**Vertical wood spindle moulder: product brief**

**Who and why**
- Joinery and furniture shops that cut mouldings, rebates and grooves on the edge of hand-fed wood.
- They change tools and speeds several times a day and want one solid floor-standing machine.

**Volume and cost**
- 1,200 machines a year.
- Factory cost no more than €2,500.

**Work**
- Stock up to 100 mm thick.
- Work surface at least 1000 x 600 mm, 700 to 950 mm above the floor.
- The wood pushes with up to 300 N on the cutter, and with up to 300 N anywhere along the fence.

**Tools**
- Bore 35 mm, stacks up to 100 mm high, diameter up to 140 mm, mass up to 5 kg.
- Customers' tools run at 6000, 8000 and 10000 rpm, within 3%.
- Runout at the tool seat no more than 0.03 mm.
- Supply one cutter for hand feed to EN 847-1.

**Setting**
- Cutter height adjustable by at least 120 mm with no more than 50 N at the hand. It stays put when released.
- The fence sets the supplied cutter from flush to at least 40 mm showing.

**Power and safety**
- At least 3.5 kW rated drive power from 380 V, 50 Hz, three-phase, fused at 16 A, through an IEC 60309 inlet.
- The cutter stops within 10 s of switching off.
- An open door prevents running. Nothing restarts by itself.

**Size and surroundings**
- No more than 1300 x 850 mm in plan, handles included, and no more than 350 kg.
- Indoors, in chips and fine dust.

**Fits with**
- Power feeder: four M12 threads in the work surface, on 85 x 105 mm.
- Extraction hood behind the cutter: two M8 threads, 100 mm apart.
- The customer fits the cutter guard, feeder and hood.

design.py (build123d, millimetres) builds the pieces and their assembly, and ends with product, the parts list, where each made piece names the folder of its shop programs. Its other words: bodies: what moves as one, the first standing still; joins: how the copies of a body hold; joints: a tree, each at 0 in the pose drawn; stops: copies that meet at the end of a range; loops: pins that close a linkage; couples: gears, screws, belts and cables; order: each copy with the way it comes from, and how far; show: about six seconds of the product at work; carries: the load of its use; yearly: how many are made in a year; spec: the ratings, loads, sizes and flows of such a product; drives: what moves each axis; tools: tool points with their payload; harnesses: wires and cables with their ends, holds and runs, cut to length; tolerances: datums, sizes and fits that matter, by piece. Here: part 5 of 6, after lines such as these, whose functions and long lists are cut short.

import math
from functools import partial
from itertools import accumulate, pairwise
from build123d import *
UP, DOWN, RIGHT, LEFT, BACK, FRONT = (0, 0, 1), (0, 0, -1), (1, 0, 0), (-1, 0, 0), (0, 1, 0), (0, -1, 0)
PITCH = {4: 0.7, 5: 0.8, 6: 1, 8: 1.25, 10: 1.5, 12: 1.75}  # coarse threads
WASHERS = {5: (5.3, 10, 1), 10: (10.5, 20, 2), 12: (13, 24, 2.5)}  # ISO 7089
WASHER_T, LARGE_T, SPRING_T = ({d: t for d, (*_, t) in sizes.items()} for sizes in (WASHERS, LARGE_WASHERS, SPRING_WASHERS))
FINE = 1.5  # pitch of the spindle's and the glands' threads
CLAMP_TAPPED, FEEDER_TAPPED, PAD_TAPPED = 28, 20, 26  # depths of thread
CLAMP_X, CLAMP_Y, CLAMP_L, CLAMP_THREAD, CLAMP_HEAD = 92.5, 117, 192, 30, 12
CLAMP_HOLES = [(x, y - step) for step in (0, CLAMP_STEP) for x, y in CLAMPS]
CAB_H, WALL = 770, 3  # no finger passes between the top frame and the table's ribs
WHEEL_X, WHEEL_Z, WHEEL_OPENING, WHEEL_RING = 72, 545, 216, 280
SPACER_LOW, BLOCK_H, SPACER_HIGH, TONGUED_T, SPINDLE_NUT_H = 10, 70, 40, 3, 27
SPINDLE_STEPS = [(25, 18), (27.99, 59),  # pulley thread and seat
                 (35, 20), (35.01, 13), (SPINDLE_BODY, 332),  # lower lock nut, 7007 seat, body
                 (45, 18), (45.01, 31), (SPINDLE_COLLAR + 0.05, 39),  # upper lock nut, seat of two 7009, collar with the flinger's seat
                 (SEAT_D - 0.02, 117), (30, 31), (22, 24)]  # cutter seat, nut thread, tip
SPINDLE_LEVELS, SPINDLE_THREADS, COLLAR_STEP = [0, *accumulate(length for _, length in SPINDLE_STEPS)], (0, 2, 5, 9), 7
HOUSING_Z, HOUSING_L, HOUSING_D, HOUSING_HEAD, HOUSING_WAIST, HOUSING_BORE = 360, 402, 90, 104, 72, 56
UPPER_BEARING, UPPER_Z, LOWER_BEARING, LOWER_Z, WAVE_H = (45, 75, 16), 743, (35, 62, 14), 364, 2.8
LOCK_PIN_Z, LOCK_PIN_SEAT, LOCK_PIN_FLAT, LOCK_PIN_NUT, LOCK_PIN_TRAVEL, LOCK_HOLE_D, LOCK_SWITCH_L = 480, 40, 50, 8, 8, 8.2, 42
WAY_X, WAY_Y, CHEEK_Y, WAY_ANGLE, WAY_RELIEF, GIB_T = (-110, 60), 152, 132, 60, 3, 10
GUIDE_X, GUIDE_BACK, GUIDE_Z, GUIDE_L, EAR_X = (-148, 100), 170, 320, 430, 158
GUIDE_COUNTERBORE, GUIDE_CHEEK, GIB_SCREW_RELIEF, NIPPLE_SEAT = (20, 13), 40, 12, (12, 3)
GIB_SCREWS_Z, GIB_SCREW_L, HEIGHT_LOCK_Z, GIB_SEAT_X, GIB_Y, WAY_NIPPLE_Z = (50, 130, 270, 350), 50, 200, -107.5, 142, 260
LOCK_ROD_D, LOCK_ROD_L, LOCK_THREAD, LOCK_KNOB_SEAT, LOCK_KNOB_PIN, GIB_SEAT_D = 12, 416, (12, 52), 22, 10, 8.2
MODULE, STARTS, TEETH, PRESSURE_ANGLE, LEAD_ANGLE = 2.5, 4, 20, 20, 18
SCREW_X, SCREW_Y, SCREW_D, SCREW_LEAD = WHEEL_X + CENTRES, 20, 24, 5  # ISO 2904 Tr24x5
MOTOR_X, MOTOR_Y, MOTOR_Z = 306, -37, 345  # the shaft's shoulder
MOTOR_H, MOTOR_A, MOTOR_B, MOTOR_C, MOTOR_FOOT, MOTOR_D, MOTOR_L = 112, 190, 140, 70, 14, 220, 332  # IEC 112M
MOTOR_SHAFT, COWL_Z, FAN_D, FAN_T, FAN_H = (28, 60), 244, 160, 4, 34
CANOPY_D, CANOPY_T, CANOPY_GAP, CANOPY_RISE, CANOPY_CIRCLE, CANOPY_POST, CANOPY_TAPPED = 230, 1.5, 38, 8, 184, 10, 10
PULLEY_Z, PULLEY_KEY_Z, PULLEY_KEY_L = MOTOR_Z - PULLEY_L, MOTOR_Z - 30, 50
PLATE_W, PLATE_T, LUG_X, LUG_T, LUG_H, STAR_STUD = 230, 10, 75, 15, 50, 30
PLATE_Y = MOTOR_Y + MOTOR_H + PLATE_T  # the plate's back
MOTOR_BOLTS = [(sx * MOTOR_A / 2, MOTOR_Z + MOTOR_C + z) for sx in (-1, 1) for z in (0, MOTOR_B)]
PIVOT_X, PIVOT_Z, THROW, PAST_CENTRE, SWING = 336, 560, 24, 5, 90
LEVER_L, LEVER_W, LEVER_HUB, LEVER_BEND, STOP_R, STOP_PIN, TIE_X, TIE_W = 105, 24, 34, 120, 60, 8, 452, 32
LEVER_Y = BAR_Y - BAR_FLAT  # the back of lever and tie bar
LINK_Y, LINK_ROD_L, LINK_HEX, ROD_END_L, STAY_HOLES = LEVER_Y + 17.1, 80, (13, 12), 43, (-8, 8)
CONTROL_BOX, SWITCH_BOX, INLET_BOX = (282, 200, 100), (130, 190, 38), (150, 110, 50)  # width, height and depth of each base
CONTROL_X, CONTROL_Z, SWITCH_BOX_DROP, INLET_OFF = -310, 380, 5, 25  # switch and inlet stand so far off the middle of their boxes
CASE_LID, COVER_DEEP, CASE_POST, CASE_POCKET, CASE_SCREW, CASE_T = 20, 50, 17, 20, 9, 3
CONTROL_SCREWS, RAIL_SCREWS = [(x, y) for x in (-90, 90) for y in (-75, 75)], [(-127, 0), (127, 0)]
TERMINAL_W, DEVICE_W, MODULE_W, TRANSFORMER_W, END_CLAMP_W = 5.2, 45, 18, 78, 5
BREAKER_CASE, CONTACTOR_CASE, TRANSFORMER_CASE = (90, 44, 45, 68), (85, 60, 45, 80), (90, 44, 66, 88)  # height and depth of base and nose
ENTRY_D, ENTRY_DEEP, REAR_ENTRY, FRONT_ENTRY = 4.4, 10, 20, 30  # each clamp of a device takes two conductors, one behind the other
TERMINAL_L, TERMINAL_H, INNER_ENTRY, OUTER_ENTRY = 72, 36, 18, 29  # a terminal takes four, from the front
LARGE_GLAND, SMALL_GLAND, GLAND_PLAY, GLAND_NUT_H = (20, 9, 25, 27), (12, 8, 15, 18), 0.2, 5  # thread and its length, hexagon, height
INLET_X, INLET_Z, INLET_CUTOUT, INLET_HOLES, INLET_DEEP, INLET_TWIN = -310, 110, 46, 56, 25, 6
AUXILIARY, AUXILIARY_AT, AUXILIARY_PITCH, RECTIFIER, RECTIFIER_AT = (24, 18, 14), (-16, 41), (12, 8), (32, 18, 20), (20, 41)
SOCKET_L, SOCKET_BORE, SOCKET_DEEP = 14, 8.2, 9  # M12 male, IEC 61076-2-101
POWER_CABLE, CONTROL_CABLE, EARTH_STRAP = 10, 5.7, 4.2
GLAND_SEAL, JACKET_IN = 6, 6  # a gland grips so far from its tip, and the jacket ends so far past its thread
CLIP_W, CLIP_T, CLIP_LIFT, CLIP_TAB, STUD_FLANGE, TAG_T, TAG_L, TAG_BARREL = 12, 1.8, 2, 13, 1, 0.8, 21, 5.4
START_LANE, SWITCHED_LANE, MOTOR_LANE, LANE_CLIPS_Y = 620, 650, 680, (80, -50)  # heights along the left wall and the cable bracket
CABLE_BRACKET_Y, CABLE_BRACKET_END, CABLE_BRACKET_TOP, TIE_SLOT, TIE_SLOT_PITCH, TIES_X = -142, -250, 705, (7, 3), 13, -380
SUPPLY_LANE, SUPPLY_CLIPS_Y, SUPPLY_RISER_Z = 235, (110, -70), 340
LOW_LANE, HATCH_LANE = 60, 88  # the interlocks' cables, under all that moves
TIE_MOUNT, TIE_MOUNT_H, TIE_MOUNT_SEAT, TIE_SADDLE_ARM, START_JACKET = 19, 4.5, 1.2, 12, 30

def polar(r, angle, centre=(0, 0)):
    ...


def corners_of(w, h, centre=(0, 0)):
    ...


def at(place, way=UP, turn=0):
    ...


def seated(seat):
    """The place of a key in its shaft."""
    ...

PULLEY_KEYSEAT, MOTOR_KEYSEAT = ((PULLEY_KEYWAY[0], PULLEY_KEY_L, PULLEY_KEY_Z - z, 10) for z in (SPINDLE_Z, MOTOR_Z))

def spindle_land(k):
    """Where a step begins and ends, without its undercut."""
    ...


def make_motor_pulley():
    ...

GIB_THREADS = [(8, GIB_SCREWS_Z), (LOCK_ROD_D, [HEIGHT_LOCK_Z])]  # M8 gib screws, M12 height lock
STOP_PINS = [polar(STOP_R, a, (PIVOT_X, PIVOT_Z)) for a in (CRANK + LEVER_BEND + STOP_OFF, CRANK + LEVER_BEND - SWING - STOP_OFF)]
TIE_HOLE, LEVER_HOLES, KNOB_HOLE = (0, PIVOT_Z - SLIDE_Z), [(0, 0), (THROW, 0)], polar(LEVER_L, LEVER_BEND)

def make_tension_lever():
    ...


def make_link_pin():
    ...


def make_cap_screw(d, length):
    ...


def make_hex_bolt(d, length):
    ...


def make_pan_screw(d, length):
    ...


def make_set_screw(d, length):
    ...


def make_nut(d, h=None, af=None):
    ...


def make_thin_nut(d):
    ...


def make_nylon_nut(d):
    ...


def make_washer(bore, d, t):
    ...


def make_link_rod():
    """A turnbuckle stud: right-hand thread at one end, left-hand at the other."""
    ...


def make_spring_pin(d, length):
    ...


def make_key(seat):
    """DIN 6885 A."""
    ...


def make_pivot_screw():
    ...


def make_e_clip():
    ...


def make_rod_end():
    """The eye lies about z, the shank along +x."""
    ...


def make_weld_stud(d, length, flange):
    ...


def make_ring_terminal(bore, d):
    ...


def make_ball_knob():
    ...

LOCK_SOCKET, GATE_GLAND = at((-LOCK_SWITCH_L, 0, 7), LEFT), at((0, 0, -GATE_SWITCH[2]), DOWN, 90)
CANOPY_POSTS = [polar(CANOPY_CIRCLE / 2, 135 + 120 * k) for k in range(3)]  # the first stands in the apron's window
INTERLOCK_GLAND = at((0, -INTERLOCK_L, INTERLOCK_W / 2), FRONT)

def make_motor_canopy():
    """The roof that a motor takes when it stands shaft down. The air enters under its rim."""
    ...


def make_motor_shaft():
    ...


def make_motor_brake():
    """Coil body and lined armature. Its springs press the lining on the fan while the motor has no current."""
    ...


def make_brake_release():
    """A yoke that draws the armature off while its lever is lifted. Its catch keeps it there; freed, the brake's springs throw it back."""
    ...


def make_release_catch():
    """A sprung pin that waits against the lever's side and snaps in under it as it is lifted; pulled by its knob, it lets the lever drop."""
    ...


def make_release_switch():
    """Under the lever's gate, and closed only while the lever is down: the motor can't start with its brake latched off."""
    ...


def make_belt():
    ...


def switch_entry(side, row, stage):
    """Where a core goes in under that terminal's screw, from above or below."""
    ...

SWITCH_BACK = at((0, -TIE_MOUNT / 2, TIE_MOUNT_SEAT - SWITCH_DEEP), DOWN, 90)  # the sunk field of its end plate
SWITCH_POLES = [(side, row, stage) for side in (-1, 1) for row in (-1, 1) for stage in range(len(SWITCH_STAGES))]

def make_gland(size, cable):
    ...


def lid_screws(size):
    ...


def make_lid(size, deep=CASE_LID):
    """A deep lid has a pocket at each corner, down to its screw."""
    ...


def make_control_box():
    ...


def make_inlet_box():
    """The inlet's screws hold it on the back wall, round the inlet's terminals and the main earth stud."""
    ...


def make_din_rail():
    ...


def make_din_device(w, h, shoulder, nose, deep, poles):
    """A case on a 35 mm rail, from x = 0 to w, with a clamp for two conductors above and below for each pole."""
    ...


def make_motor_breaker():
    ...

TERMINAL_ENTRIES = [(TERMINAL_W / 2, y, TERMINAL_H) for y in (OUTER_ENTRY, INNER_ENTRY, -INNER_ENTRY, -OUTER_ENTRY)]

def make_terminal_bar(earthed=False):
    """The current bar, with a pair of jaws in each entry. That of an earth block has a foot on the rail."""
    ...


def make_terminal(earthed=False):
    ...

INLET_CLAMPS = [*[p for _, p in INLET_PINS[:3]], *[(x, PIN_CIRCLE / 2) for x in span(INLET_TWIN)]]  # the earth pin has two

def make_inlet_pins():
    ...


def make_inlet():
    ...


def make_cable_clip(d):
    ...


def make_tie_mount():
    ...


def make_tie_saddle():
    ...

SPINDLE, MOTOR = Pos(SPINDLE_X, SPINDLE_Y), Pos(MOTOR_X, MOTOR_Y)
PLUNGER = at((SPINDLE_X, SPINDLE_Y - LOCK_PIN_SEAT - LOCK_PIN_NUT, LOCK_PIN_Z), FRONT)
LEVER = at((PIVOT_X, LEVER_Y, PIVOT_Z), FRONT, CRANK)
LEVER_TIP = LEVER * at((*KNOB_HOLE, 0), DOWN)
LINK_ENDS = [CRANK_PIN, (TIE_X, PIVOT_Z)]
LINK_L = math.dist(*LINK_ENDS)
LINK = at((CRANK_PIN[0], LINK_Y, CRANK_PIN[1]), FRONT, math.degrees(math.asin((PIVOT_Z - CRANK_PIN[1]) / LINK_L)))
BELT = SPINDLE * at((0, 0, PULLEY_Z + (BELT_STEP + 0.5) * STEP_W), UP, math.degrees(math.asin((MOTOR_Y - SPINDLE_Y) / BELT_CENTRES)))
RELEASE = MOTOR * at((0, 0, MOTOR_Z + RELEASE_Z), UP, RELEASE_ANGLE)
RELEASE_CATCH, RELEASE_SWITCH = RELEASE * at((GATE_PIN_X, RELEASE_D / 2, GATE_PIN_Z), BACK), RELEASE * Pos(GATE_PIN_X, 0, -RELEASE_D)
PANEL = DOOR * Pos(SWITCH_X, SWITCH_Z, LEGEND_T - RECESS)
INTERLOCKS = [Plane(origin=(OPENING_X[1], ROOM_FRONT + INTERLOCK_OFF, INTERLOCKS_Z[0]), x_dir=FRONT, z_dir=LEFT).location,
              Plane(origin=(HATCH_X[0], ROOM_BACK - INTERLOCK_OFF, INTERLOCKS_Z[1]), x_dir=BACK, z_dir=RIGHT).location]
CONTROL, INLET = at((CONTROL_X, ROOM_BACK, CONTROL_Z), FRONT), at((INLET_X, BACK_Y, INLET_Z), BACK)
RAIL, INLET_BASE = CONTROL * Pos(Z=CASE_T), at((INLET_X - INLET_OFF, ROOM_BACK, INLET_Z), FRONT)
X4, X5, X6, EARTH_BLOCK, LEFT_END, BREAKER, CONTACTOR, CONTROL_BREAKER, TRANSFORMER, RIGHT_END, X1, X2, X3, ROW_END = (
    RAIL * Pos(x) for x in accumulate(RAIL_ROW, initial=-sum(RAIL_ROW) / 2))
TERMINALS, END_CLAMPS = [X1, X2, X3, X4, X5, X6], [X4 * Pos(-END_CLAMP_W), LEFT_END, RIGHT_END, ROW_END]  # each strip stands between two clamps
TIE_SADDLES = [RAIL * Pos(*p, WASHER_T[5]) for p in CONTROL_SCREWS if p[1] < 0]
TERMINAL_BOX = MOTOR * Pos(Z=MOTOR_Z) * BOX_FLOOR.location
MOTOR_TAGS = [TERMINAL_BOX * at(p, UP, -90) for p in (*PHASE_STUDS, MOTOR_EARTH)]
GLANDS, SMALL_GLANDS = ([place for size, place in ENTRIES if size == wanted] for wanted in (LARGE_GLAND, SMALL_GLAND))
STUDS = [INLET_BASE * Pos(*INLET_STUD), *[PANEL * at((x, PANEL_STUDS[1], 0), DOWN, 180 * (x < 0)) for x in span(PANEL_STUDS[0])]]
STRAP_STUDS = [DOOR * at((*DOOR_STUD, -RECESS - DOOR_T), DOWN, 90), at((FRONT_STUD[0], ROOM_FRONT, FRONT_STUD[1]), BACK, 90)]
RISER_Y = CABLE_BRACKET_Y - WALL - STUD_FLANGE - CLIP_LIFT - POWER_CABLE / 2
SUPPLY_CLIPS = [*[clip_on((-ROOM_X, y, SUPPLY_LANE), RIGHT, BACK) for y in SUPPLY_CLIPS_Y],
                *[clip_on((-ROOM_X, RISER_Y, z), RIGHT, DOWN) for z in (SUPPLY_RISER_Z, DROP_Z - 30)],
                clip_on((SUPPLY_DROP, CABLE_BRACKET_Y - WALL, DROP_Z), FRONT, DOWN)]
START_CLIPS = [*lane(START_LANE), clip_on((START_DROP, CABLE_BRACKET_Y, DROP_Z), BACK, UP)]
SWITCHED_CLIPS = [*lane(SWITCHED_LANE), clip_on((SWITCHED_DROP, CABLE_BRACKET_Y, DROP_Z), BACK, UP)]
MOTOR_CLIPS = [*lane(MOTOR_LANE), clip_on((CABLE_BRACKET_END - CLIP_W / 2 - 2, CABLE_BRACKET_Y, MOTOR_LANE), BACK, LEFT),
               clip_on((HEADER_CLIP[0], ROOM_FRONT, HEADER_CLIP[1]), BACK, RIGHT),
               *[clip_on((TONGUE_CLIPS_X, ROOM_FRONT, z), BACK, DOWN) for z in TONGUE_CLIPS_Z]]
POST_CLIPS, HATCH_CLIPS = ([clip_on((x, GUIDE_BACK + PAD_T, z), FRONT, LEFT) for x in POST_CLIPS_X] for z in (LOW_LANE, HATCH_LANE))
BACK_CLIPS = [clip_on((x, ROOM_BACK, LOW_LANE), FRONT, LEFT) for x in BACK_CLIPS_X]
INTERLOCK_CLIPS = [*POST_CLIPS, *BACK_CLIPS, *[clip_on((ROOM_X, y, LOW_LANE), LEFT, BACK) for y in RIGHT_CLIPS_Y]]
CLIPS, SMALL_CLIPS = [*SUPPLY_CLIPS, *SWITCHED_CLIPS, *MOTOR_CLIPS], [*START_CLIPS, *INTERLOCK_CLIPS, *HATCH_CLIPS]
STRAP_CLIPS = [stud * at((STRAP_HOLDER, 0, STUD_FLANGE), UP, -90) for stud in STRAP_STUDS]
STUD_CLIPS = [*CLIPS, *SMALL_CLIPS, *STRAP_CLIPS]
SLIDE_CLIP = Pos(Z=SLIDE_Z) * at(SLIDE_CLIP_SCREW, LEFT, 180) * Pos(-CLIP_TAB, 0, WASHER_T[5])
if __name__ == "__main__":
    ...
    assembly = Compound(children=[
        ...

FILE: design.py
        MOTOR * Pos(Z=MOTOR_Z + MOTOR_L) * make_motor_canopy(),  # Motor canopy-1
        *[MOTOR * Pos(*p, MOTOR_Z + MOTOR_L + CANOPY_GAP + CANOPY_T) * make_cap_screw(5, 50) for p in CANOPY_POSTS],  # Canopy screw
        MOTOR * Pos(Z=MOTOR_Z) * make_motor_shaft(),  # Motor shaft-1
        MOTOR * Pos(Z=MOTOR_Z + COWL_Z) * make_motor_brake(),  # Motor brake-1
        RELEASE * make_brake_release(),  # Brake release-1
        RELEASE_CATCH * make_release_catch(),  # Release catch-1
        RELEASE_SWITCH * make_release_switch(),  # Release switch-1
        MOTOR * Pos(Z=MOTOR_Z) * seated(MOTOR_KEYSEAT) * make_key(MOTOR_KEYSEAT),  # Pulley key-2
        *[at((MOTOR_X + x, PLATE_Y, z), BACK) * make_hex_bolt(10, 40) for x, z in MOTOR_BOLTS],  # Motor bolt
        *[MOTOR * at((x, MOTOR_H - MOTOR_FOOT, z), FRONT) * make_washer(*WASHERS[10]) for x, z in MOTOR_BOLTS],  # Motor washer
        *[MOTOR * at((x, MOTOR_H - MOTOR_FOOT - WASHER_T[10], z), FRONT) * make_nylon_nut(10) for x, z in MOTOR_BOLTS],  # Motor nut
        MOTOR * Pos(Z=PULLEY_Z) * make_motor_pulley(),  # Motor pulley-1
        BELT * make_belt(),  # Belt-1
        *[at((x, PLATE_Y - PLATE_T, z), FRONT) * make_spring_pin(STOP_PIN, 20) for x, z in STOP_PINS],  # Stop pin
        LEVER * make_tension_lever(),  # Tension lever-1
        at((PIVOT_X, PLATE_Y, PIVOT_Z), BACK) * make_pivot_screw(),  # Pivot screw-1
        LEVER_TIP * Pos(Z=11) * make_set_screw(8, 20),  # Knob stud-1
        LEVER_TIP * make_ball_knob(),  # Ball knob-1
        *[at((x, LEVER_Y, z), BACK) * make_link_pin() for x, z in LINK_ENDS],  # Link pin
        *[at((x, LINK_Y + 7.1, z), BACK) * make_e_clip() for x, z in LINK_ENDS],  # Link clip
        LINK * make_rod_end(),  # Rod end-1
        LINK * at((LINK_L, 0, 0), UP, 180) * make_rod_end(),  # Left hand rod end-1
        LINK * at((LINK_L / 2, 0, 0), RIGHT) * make_link_rod(),  # Link rod-1
        LINK * at((ROD_END_L, 0, 0), RIGHT) * make_thin_nut(10),  # Link nut-1
        LINK * at((LINK_L - ROD_END_L, 0, 0), LEFT) * make_thin_nut(10),  # Left hand link nut-1
        CONTROL * make_control_box(),  # Control box-1
        *[CONTROL * at((*p, -WALL), DOWN) * make_pan_screw(5, 16) for p in CONTROL_SCREWS],  # Control box screw
        *[RAIL * Pos(*p) * make_washer(*WASHERS[5]) for p in CONTROL_SCREWS],  # Control box washer
        *[RAIL * Pos(x, y, WASHER_T[5] + (y < 0) * TIE_MOUNT_H / 3) * make_nylon_nut(5) for x, y in CONTROL_SCREWS],  # Control box nut
        CONTROL * at((0, 0, CONTROL_BOX[2] + CASE_LID), DOWN) * make_lid(CONTROL_BOX),  # Control lid-1
        *[CONTROL * Pos(*p, CONTROL_BOX[2] + CASE_LID) * make_pan_screw(4, 35) for p in lid_screws(CONTROL_BOX)],  # Control lid screw
        RAIL * make_din_rail(),  # DIN rail-1
        *[CONTROL * at((*p, -WALL), DOWN) * make_pan_screw(4, 16) for p in RAIL_SCREWS],  # Rail screw
        *[RAIL * Pos(*p, 1) * make_nylon_nut(4) for p in RAIL_SCREWS],  # Rail nut
        EARTH_BLOCK * make_terminal(True),  # Earth block-1
        EARTH_BLOCK * make_terminal_bar(True),  # Earth block bar-1
        *[place * make_terminal() for place in TERMINALS],  # Terminal
        *[place * make_terminal_bar() for place in TERMINALS],  # Terminal bar
        BREAKER * make_motor_breaker(),  # Motor breaker-1
        CONTACTOR * make_din_device(DEVICE_W, *CONTACTOR_CASE, 5),  # Contactor-1
        CONTROL_BREAKER * make_din_device(MODULE_W, *BREAKER_CASE, 2),  # Control breaker-1
        TRANSFORMER * make_din_device(TRANSFORMER_W, *TRANSFORMER_CASE, 2),  # Control transformer-1
        *[place * make_din_device(END_CLAMP_W, 50, 20, 30, 28, 0) for place in END_CLAMPS],  # End clamp
        *[place * make_tie_saddle() for place in TIE_SADDLES],  # Tie saddle
        PANEL * SWITCH_BACK * make_tie_mount(),  # Tie mount-1
        *[place * make_gland(LARGE_GLAND, POWER_CABLE) for place in GLANDS],  # Cable gland
        *[place * at((0, 0, -CASE_T), DOWN) * make_nut(20, GLAND_NUT_H, 26) for place in GLANDS[:-1]],  # Gland nut
        *[place * make_gland(SMALL_GLAND, CONTROL_CABLE) for place in SMALL_GLANDS],  # Small cable gland
        *[place * at((0, 0, -CASE_T), DOWN) * make_nut(12, GLAND_NUT_H, 17) for place in SMALL_GLANDS[:-1]],  # Small gland nut
        INLET_BASE * make_inlet_box(),  # Inlet box-1
        INLET_BASE * at((0, 0, INLET_BOX[2] + CASE_LID), DOWN) * make_lid(INLET_BOX),  # Inlet box lid-1
        *[INLET_BASE * Pos(*p, INLET_BOX[2] + CASE_LID) * make_pan_screw(4, 35) for p in lid_screws(INLET_BOX)],  # Inlet lid screw
        INLET * make_inlet(),  # Mains inlet-1
        INLET * make_inlet_pins(),  # Mains inlet pins-1
        *[INLET * Pos(*p, 5) * make_pan_screw(5, 20) for p in corners_of(INLET_HOLES, INLET_HOLES)],  # Inlet screw
        *[INLET * at((*p, -WALL - CASE_T), DOWN) * make_nylon_nut(5) for p in corners_of(INLET_HOLES, INLET_HOLES)],  # Inlet nut
        *[place * make_weld_stud(6, 12, 14) for place in (*STUDS, *STRAP_STUDS)],  # Earth stud
        *[place * Pos(Z=STUD_FLANGE) * make_ring_terminal(6.4, 12) for place in STUDS],  # Earth terminal
        *[place * Pos(Z=STUD_FLANGE) * make_ring_terminal(6.4, 12) for place in STRAP_STUDS],  # Strap terminal
        *[place * Pos(Z=STUD_FLANGE + TAG_T) * make_nylon_nut(6) for place in (*STUDS, *STRAP_STUDS)],  # Earth nut
        *[place * make_cable_clip(EARTH_STRAP) for place in STRAP_CLIPS],  # Earth wire clip
        *[place * Pos(CLIP_TAB, 0, -STUD_FLANGE) * make_weld_stud(5, 10, 13) for place in STUD_CLIPS],  # Clip stud
        *[place * make_cable_clip(POWER_CABLE) for place in CLIPS],  # Cable clip
        *[place * Pos(CLIP_TAB, 0, CLIP_T) * make_nylon_nut(5) for place in STUD_CLIPS],  # Stud nut
        *[place * make_cable_clip(CONTROL_CABLE) for place in (*SMALL_CLIPS, SLIDE_CLIP)],  # Small cable clip
        *[SLIDE_CLIP * Pos(CLIP_TAB, 0, z) * make_washer(*WASHERS[5]) for z in (-WASHER_T[5], CLIP_T)],  # Clip washer
        SLIDE_CLIP * Pos(CLIP_TAB, 0, CLIP_T + WASHER_T[5]) * make_pan_screw(5, 12),  # Clip screw-1
    ])


# Product

COUNTS = {2: ("Guide pad", "Side rail", "Keeper screw", "Clamp washer", "Latch screw", "Latch nut", "Interlock bracket", "Shaft washer",
              "Shaft screw", "Pinch screw", "Motor bar", "Bar pin", "Tie screw", "Stop pin", "Link pin", "Link clip", "Rail screw",
              "Wiper screw", "Carrier dowel", "Table pin", "Keeper washer", "Keeper nut", "Rail nut",
              "Upper bearing inner", "Upper bearing outer", "Strap terminal", "Earth wire clip", "Tie saddle"),
          3: ("Knife", "Knife wedge", "Motor lug", "Canopy screw", "Earth terminal", "Motor terminal"),
          4: ("Foot", "Hinge pin half", "Switch screw", "Panel screw", "Panel nut", "Guide bolt", "Gib screw", "Gib nut", "Carrier washer",
              "Carrier bolt", "Gear lid screw", "Housing bolt", "Housing plain washer", "Housing washer", "Housing nut",
              "Lift nut screw", "Top cap screw", "Bottom cap screw", "Motor bolt", "Motor washer", "Motor nut", "Control box screw",
              "Control lid screw", "Inlet screw", "Foot nut", "Levelling screw", "Levelling lock nut", "Floor plug",
              "Control box washer", "Control box nut", "Inlet nut", "Inlet lid screw", "Cover screw",
              "Ring terminal", "Terminal nut", "Terminal box screw", "End clamp"),
          6: ("Knife pin", "Knife screw", "Table washer", "Table bolt", "Apron screw", "Terminal"),
          12: ("Small cable clip",),
          14: ("Cable clip",)}


def copies(*names):
    """All copies of these pieces; a copy's own name, or a group's, stands for itself."""
    count = {name: n for n, group in COUNTS.items() for name in group}
    return [copy for name in names
            for copy in ([name] if name[-1].isdigit() or name[0] == "@" else [f"{name}-{k + 1}" for k in range(count.get(name, 1))])]


def point(place, local=(0, 0, 0)):
    return [round(v, 3) for v in (place * Pos(*local)).position]


def way_of(place, local=UP):
    return [round(b - a, 3) for a, b in zip(point(place), point(place, local))]


def thread(male, d, start, end, pitch=None, **more):
    start, end = (p if isinstance(p, tuple) else (0, 0, p) for p in (start, end))
    return {"male": male, "d": d, "pitch": pitch or PITCH[d], "from": start, "to": end, **more}


def made(material, finish, *names, **more):
    return {name: {"folder": name.lower().replace(" ", "_"), "material": material, "finish": finish, **more} for name in names}


def standard(size, *names, **more):
    return {name: {"bought": size, **more} for name in names}


def unit(size, material, finish, grams, *names, **more):
    return standard(size, *names, material=material, finish=finish, grams=grams, **more)


def lock_nut(m, d, h, grams, name):
    return unit(f"precision lock nut M{m} x {FINE}, {d} x {h}, radial screws", "alloy steel 42CrMo4", BLACKENED, grams, name,
                threads=[thread(False, m, 0, h, FINE)])


def box(size, deep, grams, name):
    w, h, base = size
    return unit(f"enclosure {w} x {h} x {base + deep}, IP65, base", "PC V0", "light grey plastic", grams, name,
                threads=[thread(False, 4, (*p, base), (*p, base - CASE_LID)) for p in lid_screws(size)])


def gland(size, cables, grams, name, nut):
    d, length, *_ = size
    return {**unit(f"cable gland M{d} x {FINE}, cable {cables} mm, nylon, IP68", "PA6", "light grey plastic", grams[0], name,
                   threads=[thread(True, d, 0, -length, FINE)]),
            **unit(f"gland locknut M{d} x {FINE}, nylon", "PA6", "light grey plastic", grams[1], nut, threads=[thread(False, d, 0, GLAND_NUT_H, FINE)])}


def joined(how, first, *others):
    return [[a, b, how] for a in copies(first) for b in copies(*others)]


def joint(name, kind, on, place, axis, travel=None, **more):
    return {"name": name, "type": kind, "on": on, "moves": name, "at": point(place), "axis": axis, **({"range": travel} if travel else {}), **more}


def put(*names, way=None, travel=50, **more):
    return {"put": copies(*names), **({"from": way, "travel": travel} if way else {}), **more}


def each(way, travel, *names):
    return [put(name, way=way, travel=travel) for name in names]


def along(path, *names):
    return [put(name, path=path) for name in names]


def group(name, *steps):
    return {"group": name, "steps": list(steps)}


def off_wall(clip):
    """The way out from a clip: off its stud, then through the open top or, from lower down, the door's opening."""
    (x, _, z), (dx, dy, _) = point(clip), way_of(clip)
    if z >= WHEEL_Z:
        return [[160 * dx, 40 * dy, 0], [0, 0, 260]]
    return [[160 * dx, 100 * dy, 0], [-x - 160 * dx, 0, 150 - z], [0, -450, 0]]


def numbered(piece, places):
    """The studs or nuts of these clips."""
    return [f"{piece}-{STUD_CLIPS.index(place) + 1}" for place in places]


def clipping(*places):
    """Each clip is sprung over its cable, set on its stud and drawn shut by the nut."""
    names = [*copies("Cable clip"), *copies("Small cable clip")[:-1], *copies("Earth wire clip")]
    return [step for place in places for step in along(off_wall(place), names[STUD_CLIPS.index(place)], *numbered("Stud nut", [place]))]


# Wiring
# Supply: 380 V, three phases and earth, fused at 16 A, at the mains inlet X0, and from there straight to the cam switch.
# Cam switch Q1 (forward, off, reverse): the padlockable main switch and emergency off. It latches at 0, where all behind it is dead.
# Control box: motor breaker Q2, then contactor K1, then motor M1.
# Brake, 0.2 A: from the motor's terminals through its rectifier, so it sets at a stop, an open door or a loss of power.
# Control, 24 V, 2.9 A to pull in: behind the motor breaker, from control breaker F1 and transformer T1, one pole earthed.
# Contactor coil: through the door interlocks S1 and S2, the lock pin's switch S3 and the brake release's switch S4 in series,
# then the start contact or its own holding contact. The main poles are closed from 1 or 2 on through start, so the 24 V stand
# before the start contact closes, and it stays closed as long as the knob is held there; so nothing restarts by itself.
# Earth: inlet to the cabinet's stud, a hanging strap to the door, and a core in each power cable, by the switch panel and the rail to the motor.

SUPPLY_AMPS, MOTOR_AMPS, COIL_AMPS, PRIMARY_AMPS, EARTH = 8.6, 8.4, 0.4, 0.2, "green-yellow"  # the motor takes 8.2 A, its brake 0.2
POWER_FLEX, MOTOR_FLEX = ("4G2.5 PUR flex cable", POWER_CABLE, 2.5), ("6G1.5 PUR flex cable", POWER_CABLE, 1.5)
CONTROL_FLEX = ("2x0.75 PUR flex cable", CONTROL_CABLE, 0.75)  # all cores are insulated for 500 V, so 24 V may lie beside 380 V
POWER_WIRE, PRIMARY_WIRE, CONTROL_WIRE = "1.5 mm2 black flex", "0.75 mm2 black flex", "0.75 mm2 red flex"
TIED = TIE_MOUNT_H + 3  # the middle of what is tied on a mount
CROSS_LANE, FROM_STRIP = (CONTROL_SCREWS[0][1] - TIE_SADDLE_ARM, WASHER_T[5] + TIED), [(-OUTER_ENTRY, 51), (-48, 51)]


def end(on, by, place):
    return {"on": on, "by": by, "at": point(place), "out": way_of(place)}


def ring(on, drawn, d, place):
    return {**end(on, f"ring M{d}", place * at((TAG_L, 0, TAG_BARREL / 2), RIGHT)), "drawn": drawn}


def device_ends(tag, on, place, w, case, top, bottom):
    """The clamps of a device on the rail, from left to right. A dash marks a clamp's rear entry."""
    return {f"{tag}:{name}{mark}": end(on, "ferrule", place * at(((k + 0.5) * w / len(names), side * case[0] / 2, z), (0, side, 0)))
            for side, names in ((1, top), (-1, bottom)) for k, name in enumerate(names) for mark, z in (("", FRONT_ENTRY), ("'", REAR_ENTRY))}


def terminal_ends(tag, piece, places):
    """Entries a to d of each terminal, from the top down."""
    return {f"{tag}{k}:{name}": end(f"{piece} bar-{k}", "ferrule", place * Pos(*p))
            for k, place in enumerate(places, 1) for name, p in zip("abcd", TERMINAL_ENTRIES)}


def passing(place, local, way):
    return {"at": point(place, local), "along": way_of(place, way)}

def clips(tag, places, piece="Cable clip", among=CLIPS, d=POWER_CABLE):
    return {f"{tag} {k}": {"by": f"{piece}-{among.index(place) + 1}", **passing(place, (0, 0, d / 2 + CLIP_LIFT), BACK)}
            for k, place in enumerate(places, 1)}


def small_clips(tag, places):
    return clips(tag, places, "Small cable clip", [*SMALL_CLIPS, SLIDE_CLIP], CONTROL_CABLE)


GLAND_NAMES = [(name, f"{piece}-{k}", size, place) for piece, size, places, names in (
    ("Cable gland", LARGE_GLAND, GLANDS, ("W1 inlet", "W2 box", "W4 box", "W1 switch", "W2 switch", "W4 motor")),
    ("Small cable gland", SMALL_GLAND, SMALL_GLANDS, ("W3 box", "W6 box", "W7 box", "W8 box", "W3 switch", "W5 motor")))
    for k, (name, place) in enumerate(zip(names, places), 1)]
ENDS = {
    **{name: {"on": copy, "by": "strip", **passing(place, (0, 0, -size[1] - JACKET_IN), UP)} for name, copy, size, place in GLAND_NAMES},
    # The start cable keeps its jacket until it is past the 380 V cores
    "W3 switch": {"on": "Switch body-1", "by": "strip", **passing(PANEL * SWITCH_BACK, (-START_JACKET, 0, TIED), RIGHT)},
    **{f"X0:{name}": end("Mains inlet pins-1", "ferrule", INLET * at((*p, -INLET_DEEP), DOWN))
       for name, p in zip(("L1", "L2", "L3", "PE'", "PE"), INLET_CLAMPS)},
    **{f"Q1:{4 * stage + row + 2 + (side > 0)}": end("Switch terminals-1", "ferrule", PANEL * switch_entry(side, row, stage))
       for side, row, stage in SWITCH_POLES},
    **device_ends("Q2", "Motor breaker-1", BREAKER, DEVICE_W, BREAKER_CASE, (1, 3, 5), (2, 4, 6)),
    **device_ends("K1", "Contactor-1", CONTACTOR, DEVICE_W, CONTACTOR_CASE, (13, "A1", 1, 3, 5), (14, "A2", 2, 4, 6)),
    **device_ends("F1", "Control breaker-1", CONTROL_BREAKER, MODULE_W, BREAKER_CASE, (1, 3), (2, 4)),
    **device_ends("T1", "Control transformer-1", TRANSFORMER, TRANSFORMER_W, TRANSFORMER_CASE, (1, 2), ("0V", "24V")),
    **terminal_ends("X", "Terminal", TERMINALS),
    **terminal_ends("PE", "Earth block", [EARTH_BLOCK]),
    **{f"M1:{name}": ring(stud, drawn, 5, place) for name, stud, drawn, place in zip(
        ("U1", "V1", "W1", "PE"), copies("Motor terminal", "Motor earth stud"), copies("Ring terminal"), MOTOR_TAGS)},
    **{f"M1:{name}": end("Motor terminal board-1", "ferrule", TERMINAL_BOX * Pos(*p, AUXILIARY[2]))
       for name, p in zip(("1", "2", "2'", "1'"), corners_of(*AUXILIARY_PITCH, AUXILIARY_AT))},
    **{f"E{k}": ring(f"Earth stud-{k}", drawn, 6, place * Pos(Z=STUD_FLANGE))
       for k, (drawn, place) in enumerate(zip(copies("Earth terminal", "Strap terminal"), (*STUDS, *STRAP_STUDS)), 1)},
    **{f"S{k}": end(f"Door interlock-{k}", "lead", place * INTERLOCK_GLAND * Pos(Z=SMALL_GLAND[-1])) for k, place in enumerate(INTERLOCKS, 1)},
    # An angled M12 socket, A-coded to IEC 61076-2-101; the contact lies on pins 1 and 2
    "S3": {**end("Plunger body-1", "M12 4", PLUNGER * LOCK_SOCKET * Pos(Z=SOCKET_L)), "exit": BACK},
    "S4": end("Release switch-1", "lead", RELEASE_SWITCH * GATE_GLAND * Pos(Z=SMALL_GLAND[-1])),
}
HOLDS = {
    **{f"{name} gland": {"by": copy, **passing(place, (0, 0, size[-1] - GLAND_SEAL), UP)} for name, copy, size, place in GLAND_NAMES},
    **clips("supply", SUPPLY_CLIPS), **clips("switched", SWITCHED_CLIPS), **clips("motor", MOTOR_CLIPS),
    **small_clips("start", START_CLIPS), **small_clips("interlock", INTERLOCK_CLIPS), **small_clips("hatch", HATCH_CLIPS),
    **small_clips("slide", [SLIDE_CLIP]), **clips("strap", STRAP_CLIPS, "Earth wire clip", STRAP_CLIPS, EARTH_STRAP),
    **{f"saddle {k}": {"tie": f"Tie saddle-{k}", **passing(place, (0, -TIE_SADDLE_ARM, TIED), LEFT)} for k, place in enumerate(TIE_SADDLES, 1)},
    "W3 switch tie": {"tie": "Tie mount-1", **passing(PANEL * SWITCH_BACK, (0, 0, TIED), LEFT)},
    "W4 fork": passing(RAIL, (-78, 48, 84), (-1, -0.3, 0)),
    **{f"{name} tie": {"tie": "Cable bracket-1", "at": [TIES_X, CABLE_BRACKET_Y + d / 2, z], "along": RIGHT}
       for name, d, z in (("start", CONTROL_CABLE, START_LANE), ("switched", POWER_CABLE, SWITCHED_LANE), ("motor", POWER_CABLE, MOTOR_LANE))},
}
# The door's ends are made last, with the door on a trestle in front of the machine, as far off as the hanging loops allow
AT_DOOR = {**dict.fromkeys([*[name for name in (*ENDS, *HOLDS) if name.startswith("Q1") or " switch" in name], "E2", "E3"], "Earth terminal-3"),
           "E4": "Strap terminal-1", "strap 1": "Earth wire clip-1"}
STRAIGHT = None


def run(*via, within=Pos(), **more):
    """Ends and holds in turn, each followed by the free length to the next and by the places that it is led through."""
    stops = [point(within, stop) if isinstance(stop, tuple) else stop for stop in via]
    for k in (k for k, stop in enumerate(via) if stop is STRAIGHT):
        stops[k] = round(math.dist(*[{**ENDS, **HOLDS}[name]["at"] for name in (via[k - 1], via[k + 1])]), 1)
    return {"via": stops, **more}


def hanging(first, length, second):
    """A stretch that hangs as a U between two holds."""
    (x0, y0, z0), (x1, y1, z1) = HOLDS[first]["at"], HOLDS[second]["at"]
    r = math.hypot(x1 - x0, y1 - y0) / 2
    z = (z0 + z1 - CLIP_W + math.pi * r - length) / 2
    return run(first, length, *[(x0 + (x1 - x0) * u / (2 * r), y0 + (y1 - y0) * u / (2 * r), v)
                                for u, v in (polar(r, angle, (r, z)) for angle in range(180, 361, 45))], second)


def wire(net, size, amps, *runs):
    return {"runs": runs, "wires": [[net, f"{runs[0]['via'][0]}.1", f"{runs[-1]['via'][-1]}.1", size, amps]]}


def cable(kind, first, last, runs, *cores):
    """A jacket and its numbered cores: net, colour, current, and the run of its tail at each stripped end."""
    (name, d, mm2), stripped = kind, [key for key in (first, last) if ENDS[key]["by"] == "strip"]
    return {"runs": [*runs, *[tail for core in cores for tail in core[3:]]],
            "wires": [[net, f"{key}.{k}", f"{tail['via'][-1]}.1", f"{mm2} mm2 {colour} flex", amps]
                      for k, (net, colour, amps, *tails) in enumerate(cores, 1) for key, tail in zip(stripped, tails)],
            "cables": [{"kind": name, "d": d, "from": first, "to": last,
                        "cores": [[net, str(k), str(k), colour, amps] for k, (net, colour, amps, *_) in enumerate(cores, 1)]}]}


def harness(name, after, *parts):
    lists = {key: [item for part in parts for item in part.get(key, ())] for key in ("runs", "wires", "cables")}
    stops = [stop for way in lists["runs"] for stop in way["via"]]
    named = {kind: {key: {**known[key], **({"after": AT_DOOR[key]} if key in AT_DOOR else {})} for key in known if key in stops}
             for kind, known in (("ends", ENDS), ("holds", HOLDS))}
    return {"name": name, "after": after, **named, **lists}


in_inlet, in_switch, in_box, in_motor = (partial(run, within=place) for place in (INLET_BASE, PANEL, RAIL, TERMINAL_BOX))


def bends(clamp, corners):
    """The corners (y, z) of a wire that is bent square in the plane of its clamp on the rail."""
    return [(ENDS[clamp]["at"][0] - CONTROL_X, *p) for p in corners]


def link(net, size, amps, first, length, last, leave, arrive=None):
    return wire(net, size, amps, in_box(first, length, *bends(first, leave), *bends(last, arrive or leave[::-1]), last, dressed=True))


HARNESSES = [
    harness("Cabinet earth", "Earth terminal-1",
            wire("PE", f"2.5 mm2 {EARTH} flex", 0, in_inlet("X0:PE'", 90, (18, -13, 40), (3, -22, 40), (-4, -25, 20), (-12, -25, 7), "E1"))),
    harness("W1 supply", "Earth nut-1", cable(
        POWER_FLEX, "W1 inlet", "W1 switch",
        [run("W1 inlet", STRAIGHT, "W1 inlet gland", 215, (-385, 232, 228), (-450, 180, SUPPLY_LANE), "supply 1", STRAIGHT, "supply 2",
             155, "supply 3", STRAIGHT, "supply 4", 280, (-450, RISER_Y, 625), (-397, RISER_Y, 648), (-344, RISER_Y, 625), "supply 5"),
         hanging("supply 5", 660, "W1 switch gland"), run("W1 switch gland", STRAIGHT, "W1 switch")],
        ("L1", "brown", SUPPLY_AMPS, in_inlet("W1 inlet", 95, (-22, 10, 40), (2, 1, 48), "X0:L1"), in_switch("W1 switch", 58, "Q1:1")),
        ("L2", "black", SUPPLY_AMPS, in_inlet("W1 inlet", 95, (-20, 21, 39), (12, 13, 48), "X0:L2"), in_switch("W1 switch", 61, "Q1:5")),
        ("L3", "grey", SUPPLY_AMPS, in_inlet("W1 inlet", 115, (-18, 12, 45), (20, 2, 53), "X0:L3"), in_switch("W1 switch", 70, "Q1:9")),
        ("PE", EARTH, 0, in_inlet("W1 inlet", 150, (-35, 2, 36), (-12, -26, 48), (20, -22, 51), "X0:PE"),
         in_switch("W1 switch", 85, (-38, -70, -28), (-53, -53, -26), (-49, -43, -11), "E2")))),
    harness("W2 switched", "End clamp-4", cable(
        POWER_FLEX, "W2 box", "W2 switch",
        [run("W2 box", STRAIGHT, "W2 box gland", 255, (-390, 180, 590), (-450, 135, 642), "switched 1", STRAIGHT, "switched 2",
             145, "switched tie", 165, "switched 3"),
         hanging("switched 3", 750, "W2 switch gland"), run("W2 switch gland", STRAIGHT, "W2 switch")],
        ("1L1", "brown", SUPPLY_AMPS, in_box("W2 box", 66, "Q2:1"), in_switch("W2 switch", 58, "Q1:2")),
        ("1L2", "black", SUPPLY_AMPS, in_box("W2 box", 64, "Q2:3"), in_switch("W2 switch", 61, "Q1:6")),
        ("1L3", "grey", SUPPLY_AMPS, in_box("W2 box", 66, "Q2:5"), in_switch("W2 switch", 70, "Q1:10")),
        ("PE", EARTH, 0, in_box("W2 box", 85, (-88, 58, 66), (-99, 36, 57), "PE1:a"),
         in_switch("W2 switch", 85, (38, -70, -28), (53, -53, -26), (49, -43, -11), "E3")))),
    harness("W3 start", "End clamp-4", cable(
        CONTROL_FLEX, "W3 box", "W3 switch",
        [run("W3 box", STRAIGHT, "W3 box gland", 215, (-424, 180, 565), (-462, 135, 612), "start 1", STRAIGHT, "start 2",
             150, "start tie", 115, "start 3"),
         hanging("start 3", 705, "W3 switch gland"),
         in_switch("W3 switch gland", 120, (0, -88, -23), (0, -58, -46), (0, -28, -69), "W3 switch tie", STRAIGHT, "W3 switch")],
        ("READY", "brown", COIL_AMPS, in_box("W3 box", 75, (-109, 40, 60), "X5:a"), in_switch("W3 switch", 65, (-11, 52, -62), "Q1:11")),
        ("COIL", "white", COIL_AMPS, in_box("W3 box", 90, (-104, 32, 66), "X6:b"), in_switch("W3 switch", 65, (11, 52, -62), "Q1:12")))),
    harness("Panel links", "End clamp-3",
            link("2L1", POWER_WIRE, MOTOR_AMPS, "Q2:2'", 119, "K1:6'", [(-73, REAR_ENTRY)]),
            link("2L2", POWER_WIRE, MOTOR_AMPS, "Q2:4'", 85, "K1:4'", [(-68, REAR_ENTRY)]),
            link("2L3", POWER_WIRE, MOTOR_AMPS, "Q2:6'", 51, "K1:2'", [(-63, REAR_ENTRY)]),
            link("2L2", POWER_WIRE, PRIMARY_AMPS, "Q2:4", 120, "F1:4", [(-73, FRONT_ENTRY)]),
            link("2L3", POWER_WIRE, PRIMARY_AMPS, "Q2:6", 86, "F1:2", [(-68, FRONT_ENTRY)]),
            link("3L2", PRIMARY_WIRE, PRIMARY_AMPS, "F1:3", 38, "T1:1", [(60, FRONT_ENTRY)]),
            link("3L3", PRIMARY_WIRE, PRIMARY_AMPS, "F1:1", 96, "T1:2", [(65, FRONT_ENTRY)]),
            link("READY", CONTROL_WIRE, COIL_AMPS, "X5:d", 129, "K1:14", [(-OUTER_ENTRY, 52), (-58, 52)], [(-58, 52), (-58, FRONT_ENTRY)]),
            link("COIL", CONTROL_WIRE, COIL_AMPS, "X6:a", 128, "K1:13'", [(OUTER_ENTRY, 50), (48, 50), (62, REAR_ENTRY)], [(62, REAR_ENTRY)]),
            link("COIL", CONTROL_WIRE, COIL_AMPS, "K1:13", 29, "K1:A1'", [(58, FRONT_ENTRY)], [(58, REAR_ENTRY)]),
            link("0V", CONTROL_WIRE, COIL_AMPS, "K1:A2", 120, "T1:0V", [(-58, FRONT_ENTRY), (-58, 52)])),
    harness("Cross links", "End clamp-4",
            wire("LOCK", CONTROL_WIRE, COIL_AMPS, in_box("X3:d", 105, *bends("X3:d", [*FROM_STRIP, CROSS_LANE]), "saddle 2", dressed=True),
                 in_box("saddle 2", STRAIGHT, "saddle 1", dressed=True),
                 in_box("saddle 1", 104, *bends("X4:d", [CROSS_LANE, *FROM_STRIP[::-1]]), "X4:d", dressed=True)),
            wire("0V>PE", f"1.5 mm2 {EARTH} flex", 0,
                 in_box("T1:0V'", 162, *bends("T1:0V'", [(-64, REAR_ENTRY), (CROSS_LANE[0], 14)]), "saddle 1", dressed=True),
                 in_box("saddle 1", 107, (-110, *CROSS_LANE), *bends("PE1:d", [(-48, REAR_ENTRY), *FROM_STRIP[::-1]]), "PE1:d", dressed=True))),
    harness("W4 motor", "Ring terminal-4", cable(
        MOTOR_FLEX, "W4 box", "W4 motor",
        [run("W4 box", STRAIGHT, "W4 box gland", 320, (-345, 182, 610), (-440, 140, 675), "motor 1", STRAIGHT, "motor 2",
             145, "motor tie", STRAIGHT, "motor 3", 190, "motor 4", 170, "motor 5", STRAIGHT, "motor 6",
             400, (30, -220, 430), (90, -200, 355), (160, -178, 395), "W4 motor gland", STRAIGHT, "W4 motor"),
         in_box("W4 box", 85, (-36, 58, 82), "W4 fork", cover="ties")],
        ("U", "black", MOTOR_AMPS, in_box("W4 box", 70, "K1:5"), in_motor("W4 motor", 95, (-14, -26, 33), (-3, -35, 31), (-12, -45, 25), "M1:U1")),
        ("V", "black", MOTOR_AMPS, in_box("W4 box", 65, "K1:3"), in_motor("W4 motor", 70, (-24, -34, 11), (-8, -41, 12), "M1:V1")),
        ("W", "black", MOTOR_AMPS, in_box("W4 box", 70, "K1:1"), in_motor("W4 motor", 90, (-22, -30, 8), (10, -41, 9), "M1:W1")),
        ("LOCK", "black", COIL_AMPS, in_box("W4 fork", 65, "X4:a"), in_motor("W4 motor", 90, (-31, -16, 30), (-31, 18, 34), (-24, 33, 31), "M1:1")),
        ("READY", "black", COIL_AMPS, in_box("W4 fork", 68, "X5:b"), in_motor("W4 motor", 95, (-26, -18, 33), (-12, 16, 35), (-10, 32, 31), "M1:2")),
        ("PE", EARTH, 0, in_box("W4 fork", 62, "PE1:b"), in_motor("W4 motor", 110, (-24, -43, 15), (0, -48, 17), (28, -42, 27), "M1:PE")))),
    harness("W5 brake release", "Small cable gland-6", cable(
        CONTROL_FLEX, "S4", "W5 motor", [run("S4", 135, (210, -132, 510), (200, -158, 480), "W5 motor gland", STRAIGHT, "W5 motor")],
        ("LOCK", "brown", COIL_AMPS, in_motor("W5 motor", 44, (-33, 31, 25), (-28, 41, 33), "M1:1'")),
        ("READY", "white", COIL_AMPS, in_motor("W5 motor", 60, (-32, 33, 29), (-20, 44, 37), "M1:2'")))),
    harness("W6 door interlock", "Interlock screw-2", cable(
        CONTROL_FLEX, "W6 box", "S1",
        [run("W6 box", STRAIGHT, "W6 box gland", 295, (-248, 186, 120), "interlock 1", STRAIGHT, "interlock 2",
             180, "interlock 3", STRAIGHT, "interlock 4", 190, (450, 260, LOW_LANE), (473, 235, LOW_LANE), "interlock 5", STRAIGHT, "interlock 6",
             235, (440, -140, LOW_LANE), (380, -190, 85), "S1")],
        ("24V", "brown", COIL_AMPS, in_box("W6 box", 70, "T1:24V")),
        ("DOOR", "white", COIL_AMPS, in_box("W6 box", 120, (68, -69, 78), (101, -56, 72), (105, -26, 60), "X1:c")))),
    harness("W7 hatch interlock", "Interlock screw-4", cable(
        CONTROL_FLEX, "W7 box", "S2",
        [run("W7 box", STRAIGHT, "W7 box gland", 255, (-224, 187, 130), "hatch 1", STRAIGHT, "hatch 2", 165, "S2")],
        ("DOOR", "brown", COIL_AMPS, in_box("W7 box", 85, (102, -44, 62), "X1:d")),
        ("HATCH", "white", COIL_AMPS, in_box("W7 box", 100, (107, -45, 70), (109, -24, 62), "X2:c")))),
    harness("W8 lock pin", "End clamp-4", cable(
        CONTROL_FLEX, "S3", "W8 box",
        [run("S3", 175, "slide 1"), hanging("slide 1", 400, "W8 box gland"), run("W8 box gland", STRAIGHT, "W8 box")],
        ("HATCH", "brown", COIL_AMPS, in_box("W8 box", 75, (109, -40, 58), "X2:d")),
        ("LOCK", "white", COIL_AMPS, in_box("W8 box", 90, (114, -32, 66), "X3:c")))),
    harness("Door strap", "Strap terminal-2", wire(
        "PE", f"4 mm2 {EARTH} flex", 0, run("E5", STRAIGHT, "strap 2"), hanging("strap 2", 340, "strap 1"), run("strap 1", STRAIGHT, "E4"))),
]

# Pieces, joints and order

WHITE, TEAL, BLACKENED, ZINC, BRIGHT = "#e6e8ea paint", "#05708f paint", "blackened steel", "zinc steel", "bright steel"
ALUMINIUM_SHEET, A356, BRONZE, HSS, COPPERED = "aluminium 5052-H32", "aluminium A356", "bronze CuSn12", "high-speed steel M2", "copper plated steel"
S235, DC01, C45, FREE_CUTTING, IRON = "mild steel S235", "steel DC01", "steel C45", "free-cutting steel 11SMnPb30", "cast iron"
GALVANISED, BEARING_STEEL = "galvanised steel DX51D", "bearing steel 100Cr6"
MOTOR_UNIT = ("three-phase brake motor IEC 112M B3, 4 kW, 2890 rpm, 380 V, spring-set brake 13 N m with rectifier, "
              "lockable hand release with monitoring contact and its lead, terminal box tapped M20 and M12")
SWITCH_UNIT = ("main and reversing cam switch 32 A 400 V, start-1-0-2-start with spring return from start, isolating, latches at 0, "
               "3-pole with start contact, plate 78 x 78")
HINGE_UNIT, LATCH_UNIT = "weld-on drop hinge 14 x 80 with fins, 60 kg a pair", "flush paddle slam latch 42 x 92 with return spring"
PLUNGER_UNIT = "sprung index plunger M16x1.5, pin 8 x 8, parks drawn back, with position switch 24 V 3 A and 4-pin M12 connector"
THRUST_UNIT = "axial ball bearing 51104, ISO 104"
WHEEL_UNIT, HANDLE_UNIT = "solid handwheel 200, bore 16 with keyway", "fold-away revolving handle 25, M10, with detent"
LOCK_UNIT = "quarter-turn lock M22 for an 8 mm square key, cam 45, grip 23"
TERMINAL_UNIT = "four-conductor push-in terminal 2.5 mm2, 24 A 800 V"
INLET_UNIT = "appliance inlet IEC 60309, 3P+E 16 A 400 V, spring terminals to 2.5 mm2, two for earth"
EARTH_BLOCK_UNIT = "four-conductor push-in earth terminal 2.5 mm2, green and yellow, with rail foot"
UPPER_UNIT, LOWER_UNIT = (f"angular contact bearing {number}, {bore} x {d} x {w}, 15 deg, {grade}, sealed 2RZ and greased, 15000 rpm"
                          for number, (bore, d, w), grade in ((7009, UPPER_BEARING, "P5, matched for light preload"), (7007, LOWER_BEARING, "P5")))
TURN_PER_MM = 360 / SCREW_LEAD * TEETH / STARTS  # degrees of the handwheel
OVER_GEARS, TO_CONTROL = [[0, 0, 75], [0, -120, 0]], [[0, -290, 0], [52, 0, 0], [0, -270, 0]]
UNLOCKED, SLIDE_NIPPLES = {"height lock": 180}, ("Grease nipple-3", "Grease nipple-4", "Grease nipple-5")
PANEL_EARTHING = [[f"{name}-{k}" for k in (2, 3)] for name in ("Earth stud", "Earth terminal", "Earth nut")]
SWITCH_GLANDS, SWITCH_GLAND_NUTS = ("Cable gland-4", "Cable gland-5", "Small cable gland-5"), ("Gland nut-4", "Gland nut-5", "Small gland nut-5")
ON_BRACKET, (DOOR_CLIP, FRAME_CLIP) = [SUPPLY_CLIPS[-1], START_CLIPS[-1], SWITCHED_CLIPS[-1], MOTOR_CLIPS[2]], STRAP_CLIPS
ON_SHELL = [place for place in STUD_CLIPS if place not in (*ON_BRACKET, *BACK_CLIPS, *POST_CLIPS, *HATCH_CLIPS, DOOR_CLIP)]
DOOR_STUDS = ("Earth stud-4", *numbered("Clip stud", [DOOR_CLIP]))
DOOR_STRAPPING = ("Strap terminal-1", "Earth nut-4", "Earth wire clip-1", *numbered("Stud nut", [DOOR_CLIP]))
WELD_STUDS = {"Cabinet shell-1": ["Earth stud-5", *numbered("Clip stud", ON_SHELL)], "Cable bracket-1": numbered("Clip stud", ON_BRACKET),
              "Back wall-1": ["Earth stud-1", *numbered("Clip stud", BACK_CLIPS)], "Guide post-1": numbered("Clip stud", POST_CLIPS + HATCH_CLIPS),
              "Switch panel-1": PANEL_EARTHING[0], "Switch tray-1": DOOR_STUDS}
SLIDE_CLIPPING = ("Clip washer-1", copies("Small cable clip")[-1], "Clip washer-2", "Clip screw-1")
MOTOR_WIRING = ("Ring terminal", "Terminal nut", "Terminal box lid", "Terminal box screw")
TO_INLET = [[0, -160, 0], [80, 0, 80], [0, -420, 0]]
TO_TABLE_BOLTS = [[[0, 0, -135], [80, 0, 0], [0, -200, 0]], [[0, 0, -40], [230, 0, 0], [0, 0, -120], [0, -620, 0]],
                  [[0, 0, -135], [-150, 0, 0], [0, -200, 0]], [[0, 0, -135], [-150, 0, 0], [0, 150, 0]],
                  [[0, 0, -160], [-30, 0, 0], [0, -620, 0]], [[0, 0, -135], [100, 0, 0], [0, 150, 0]]]

product = {
    "name": "Vertical wood spindle moulder",
    "yearly": 1200,
    "pieces": {
        # The table's top is ground bare, and ways and seats of painted pieces are masked: one finish for each piece
        **made(IRON, TEAL, "Table", threads=[thread(False, 12, (*p, 0), (*p, -CLAMP_TAPPED)) for p in CLAMP_HOLES]),
        **made(IRON, TEAL, "Fence"),
        **made(IRON, BLACKENED, "Table ring"),
        **made(IRON, "grey paint", "Guide", threads=[thread(False, d, (GUIDE_X[0] + GIB_SCREW_RELIEF, GIB_Y, z), (WAY_X[0] - GIB_T + 1, GIB_Y, z))
                                                     for d, heights in GIB_THREADS for z in heights]),
        **made(IRON, "grey paint", "Slide", "Gear carrier"),
        **made(IRON, IRON, "Gib"),
        **made("felt", "felt", "Way wiper"),
        **made(S235, WHITE, "Cabinet shell", "Back wall", "Foot", "Floor plate",
               "Guide post", "Guide pad", "Side rail", "Cross rail", "Back rail", "Interlock bracket", "Cable bracket", "Spacer peg"),
        **made(S235, WHITE, "Long tongue bracket", "Short tongue bracket"),
        **made(GALVANISED, ZINC, "Chip tray"),
        **made(DC01, WHITE, "Door", "Switch tray", "Service door"),
        **made(ALUMINIUM_SHEET, "#3f5563 paint", "Legend plate"),
        **made(ALUMINIUM_SHEET, "#e8a912 paint", "Wheel ring"),
        **made(S235, "#17181b paint", "Switch panel"),
        **made(S235, "grey paint", "Motor plate", "Motor lug", "Clamp lug"),
        **made(S235, ZINC, "Keeper", "Wiper plate", "Chip apron", "Chip dam", "Gear lid", "Tie bar", "End washer", "Shaft washer", "Nut plate"),
        **made(S235, ZINC, "Tension lever", threads=[thread(False, 8, (*KNOB_HOLE, 0), (*KNOB_HOLE, PLATE_T))]),
        **made(S235, BLACKENED, "Tongued washer"),
        **made(FREE_CUTTING, ZINC, "Fence clamp screw", threads=[thread(True, 12, -CLAMP_L, CLAMP_THREAD - CLAMP_L)]),
        **made(FREE_CUTTING, ZINC, "Lock rod", threads=[thread(True, LOCK_ROD_D, *LOCK_THREAD)]),
        **made(FREE_CUTTING, BLACKENED, "Top cap", "Bottom cap", "Shaft housing", "Handwheel spacer", "Link pin"),
        **made(C45, BLACKENED, "Spindle",
               threads=[thread(True, SPINDLE_STEPS[k][0], *spindle_land(k), FINE) for k in SPINDLE_THREADS]),
        **made(C45, BLACKENED, "Spindle nut", threads=[thread(False, 30, 0, SPINDLE_NUT_H, FINE)]),
        **made(C45, BLACKENED, "Cutter block", "Knife wedge", "Short spacer", "Long spacer",
               "Low spare spacer", "High spare spacer", "Spindle pulley", "Flinger"),
        **made(C45, BRIGHT, "Spindle housing",
               threads=[thread(False, 16, (0, -LOCK_PIN_SEAT, LOCK_PIN_Z - HOUSING_Z), (0, -HOUSING_BORE / 2, LOCK_PIN_Z - HOUSING_Z), FINE)]),
        **made(C45, BRIGHT, "Lift screw", "Worm", "Handwheel shaft", "Motor bar"),
        **made(HSS, "ground steel", "Knife"),
        **made(BRONZE, "bronze", "Worm wheel", "Lift nut"),
        **made(A356, "aluminium", "Motor pulley"),
        # Medium thread lock on the cap screws, table bolts, interlock, tongue and pivot screws, knob stud and handle fork.
        # The pinch screws and the fence clamp screws take 20 N m, the knife screws 18 N m.
        **standard("ISO4762 M5x12", "Gear lid screw", "Apron screw"),
        **standard("ISO4762 M5x16", "Top cap screw", "Bottom cap screw", "Wiper screw"),
        **standard("ISO4762 M5x50", "Canopy screw"),
        **standard("ISO4762 M6x16", "Shaft screw"),
        **standard("ISO4762 M6x20", "Lift nut screw"),
        **standard("ISO4762 M10x25", "End screw"),
        **standard("ISO4762 M10x30", "Tie screw"),
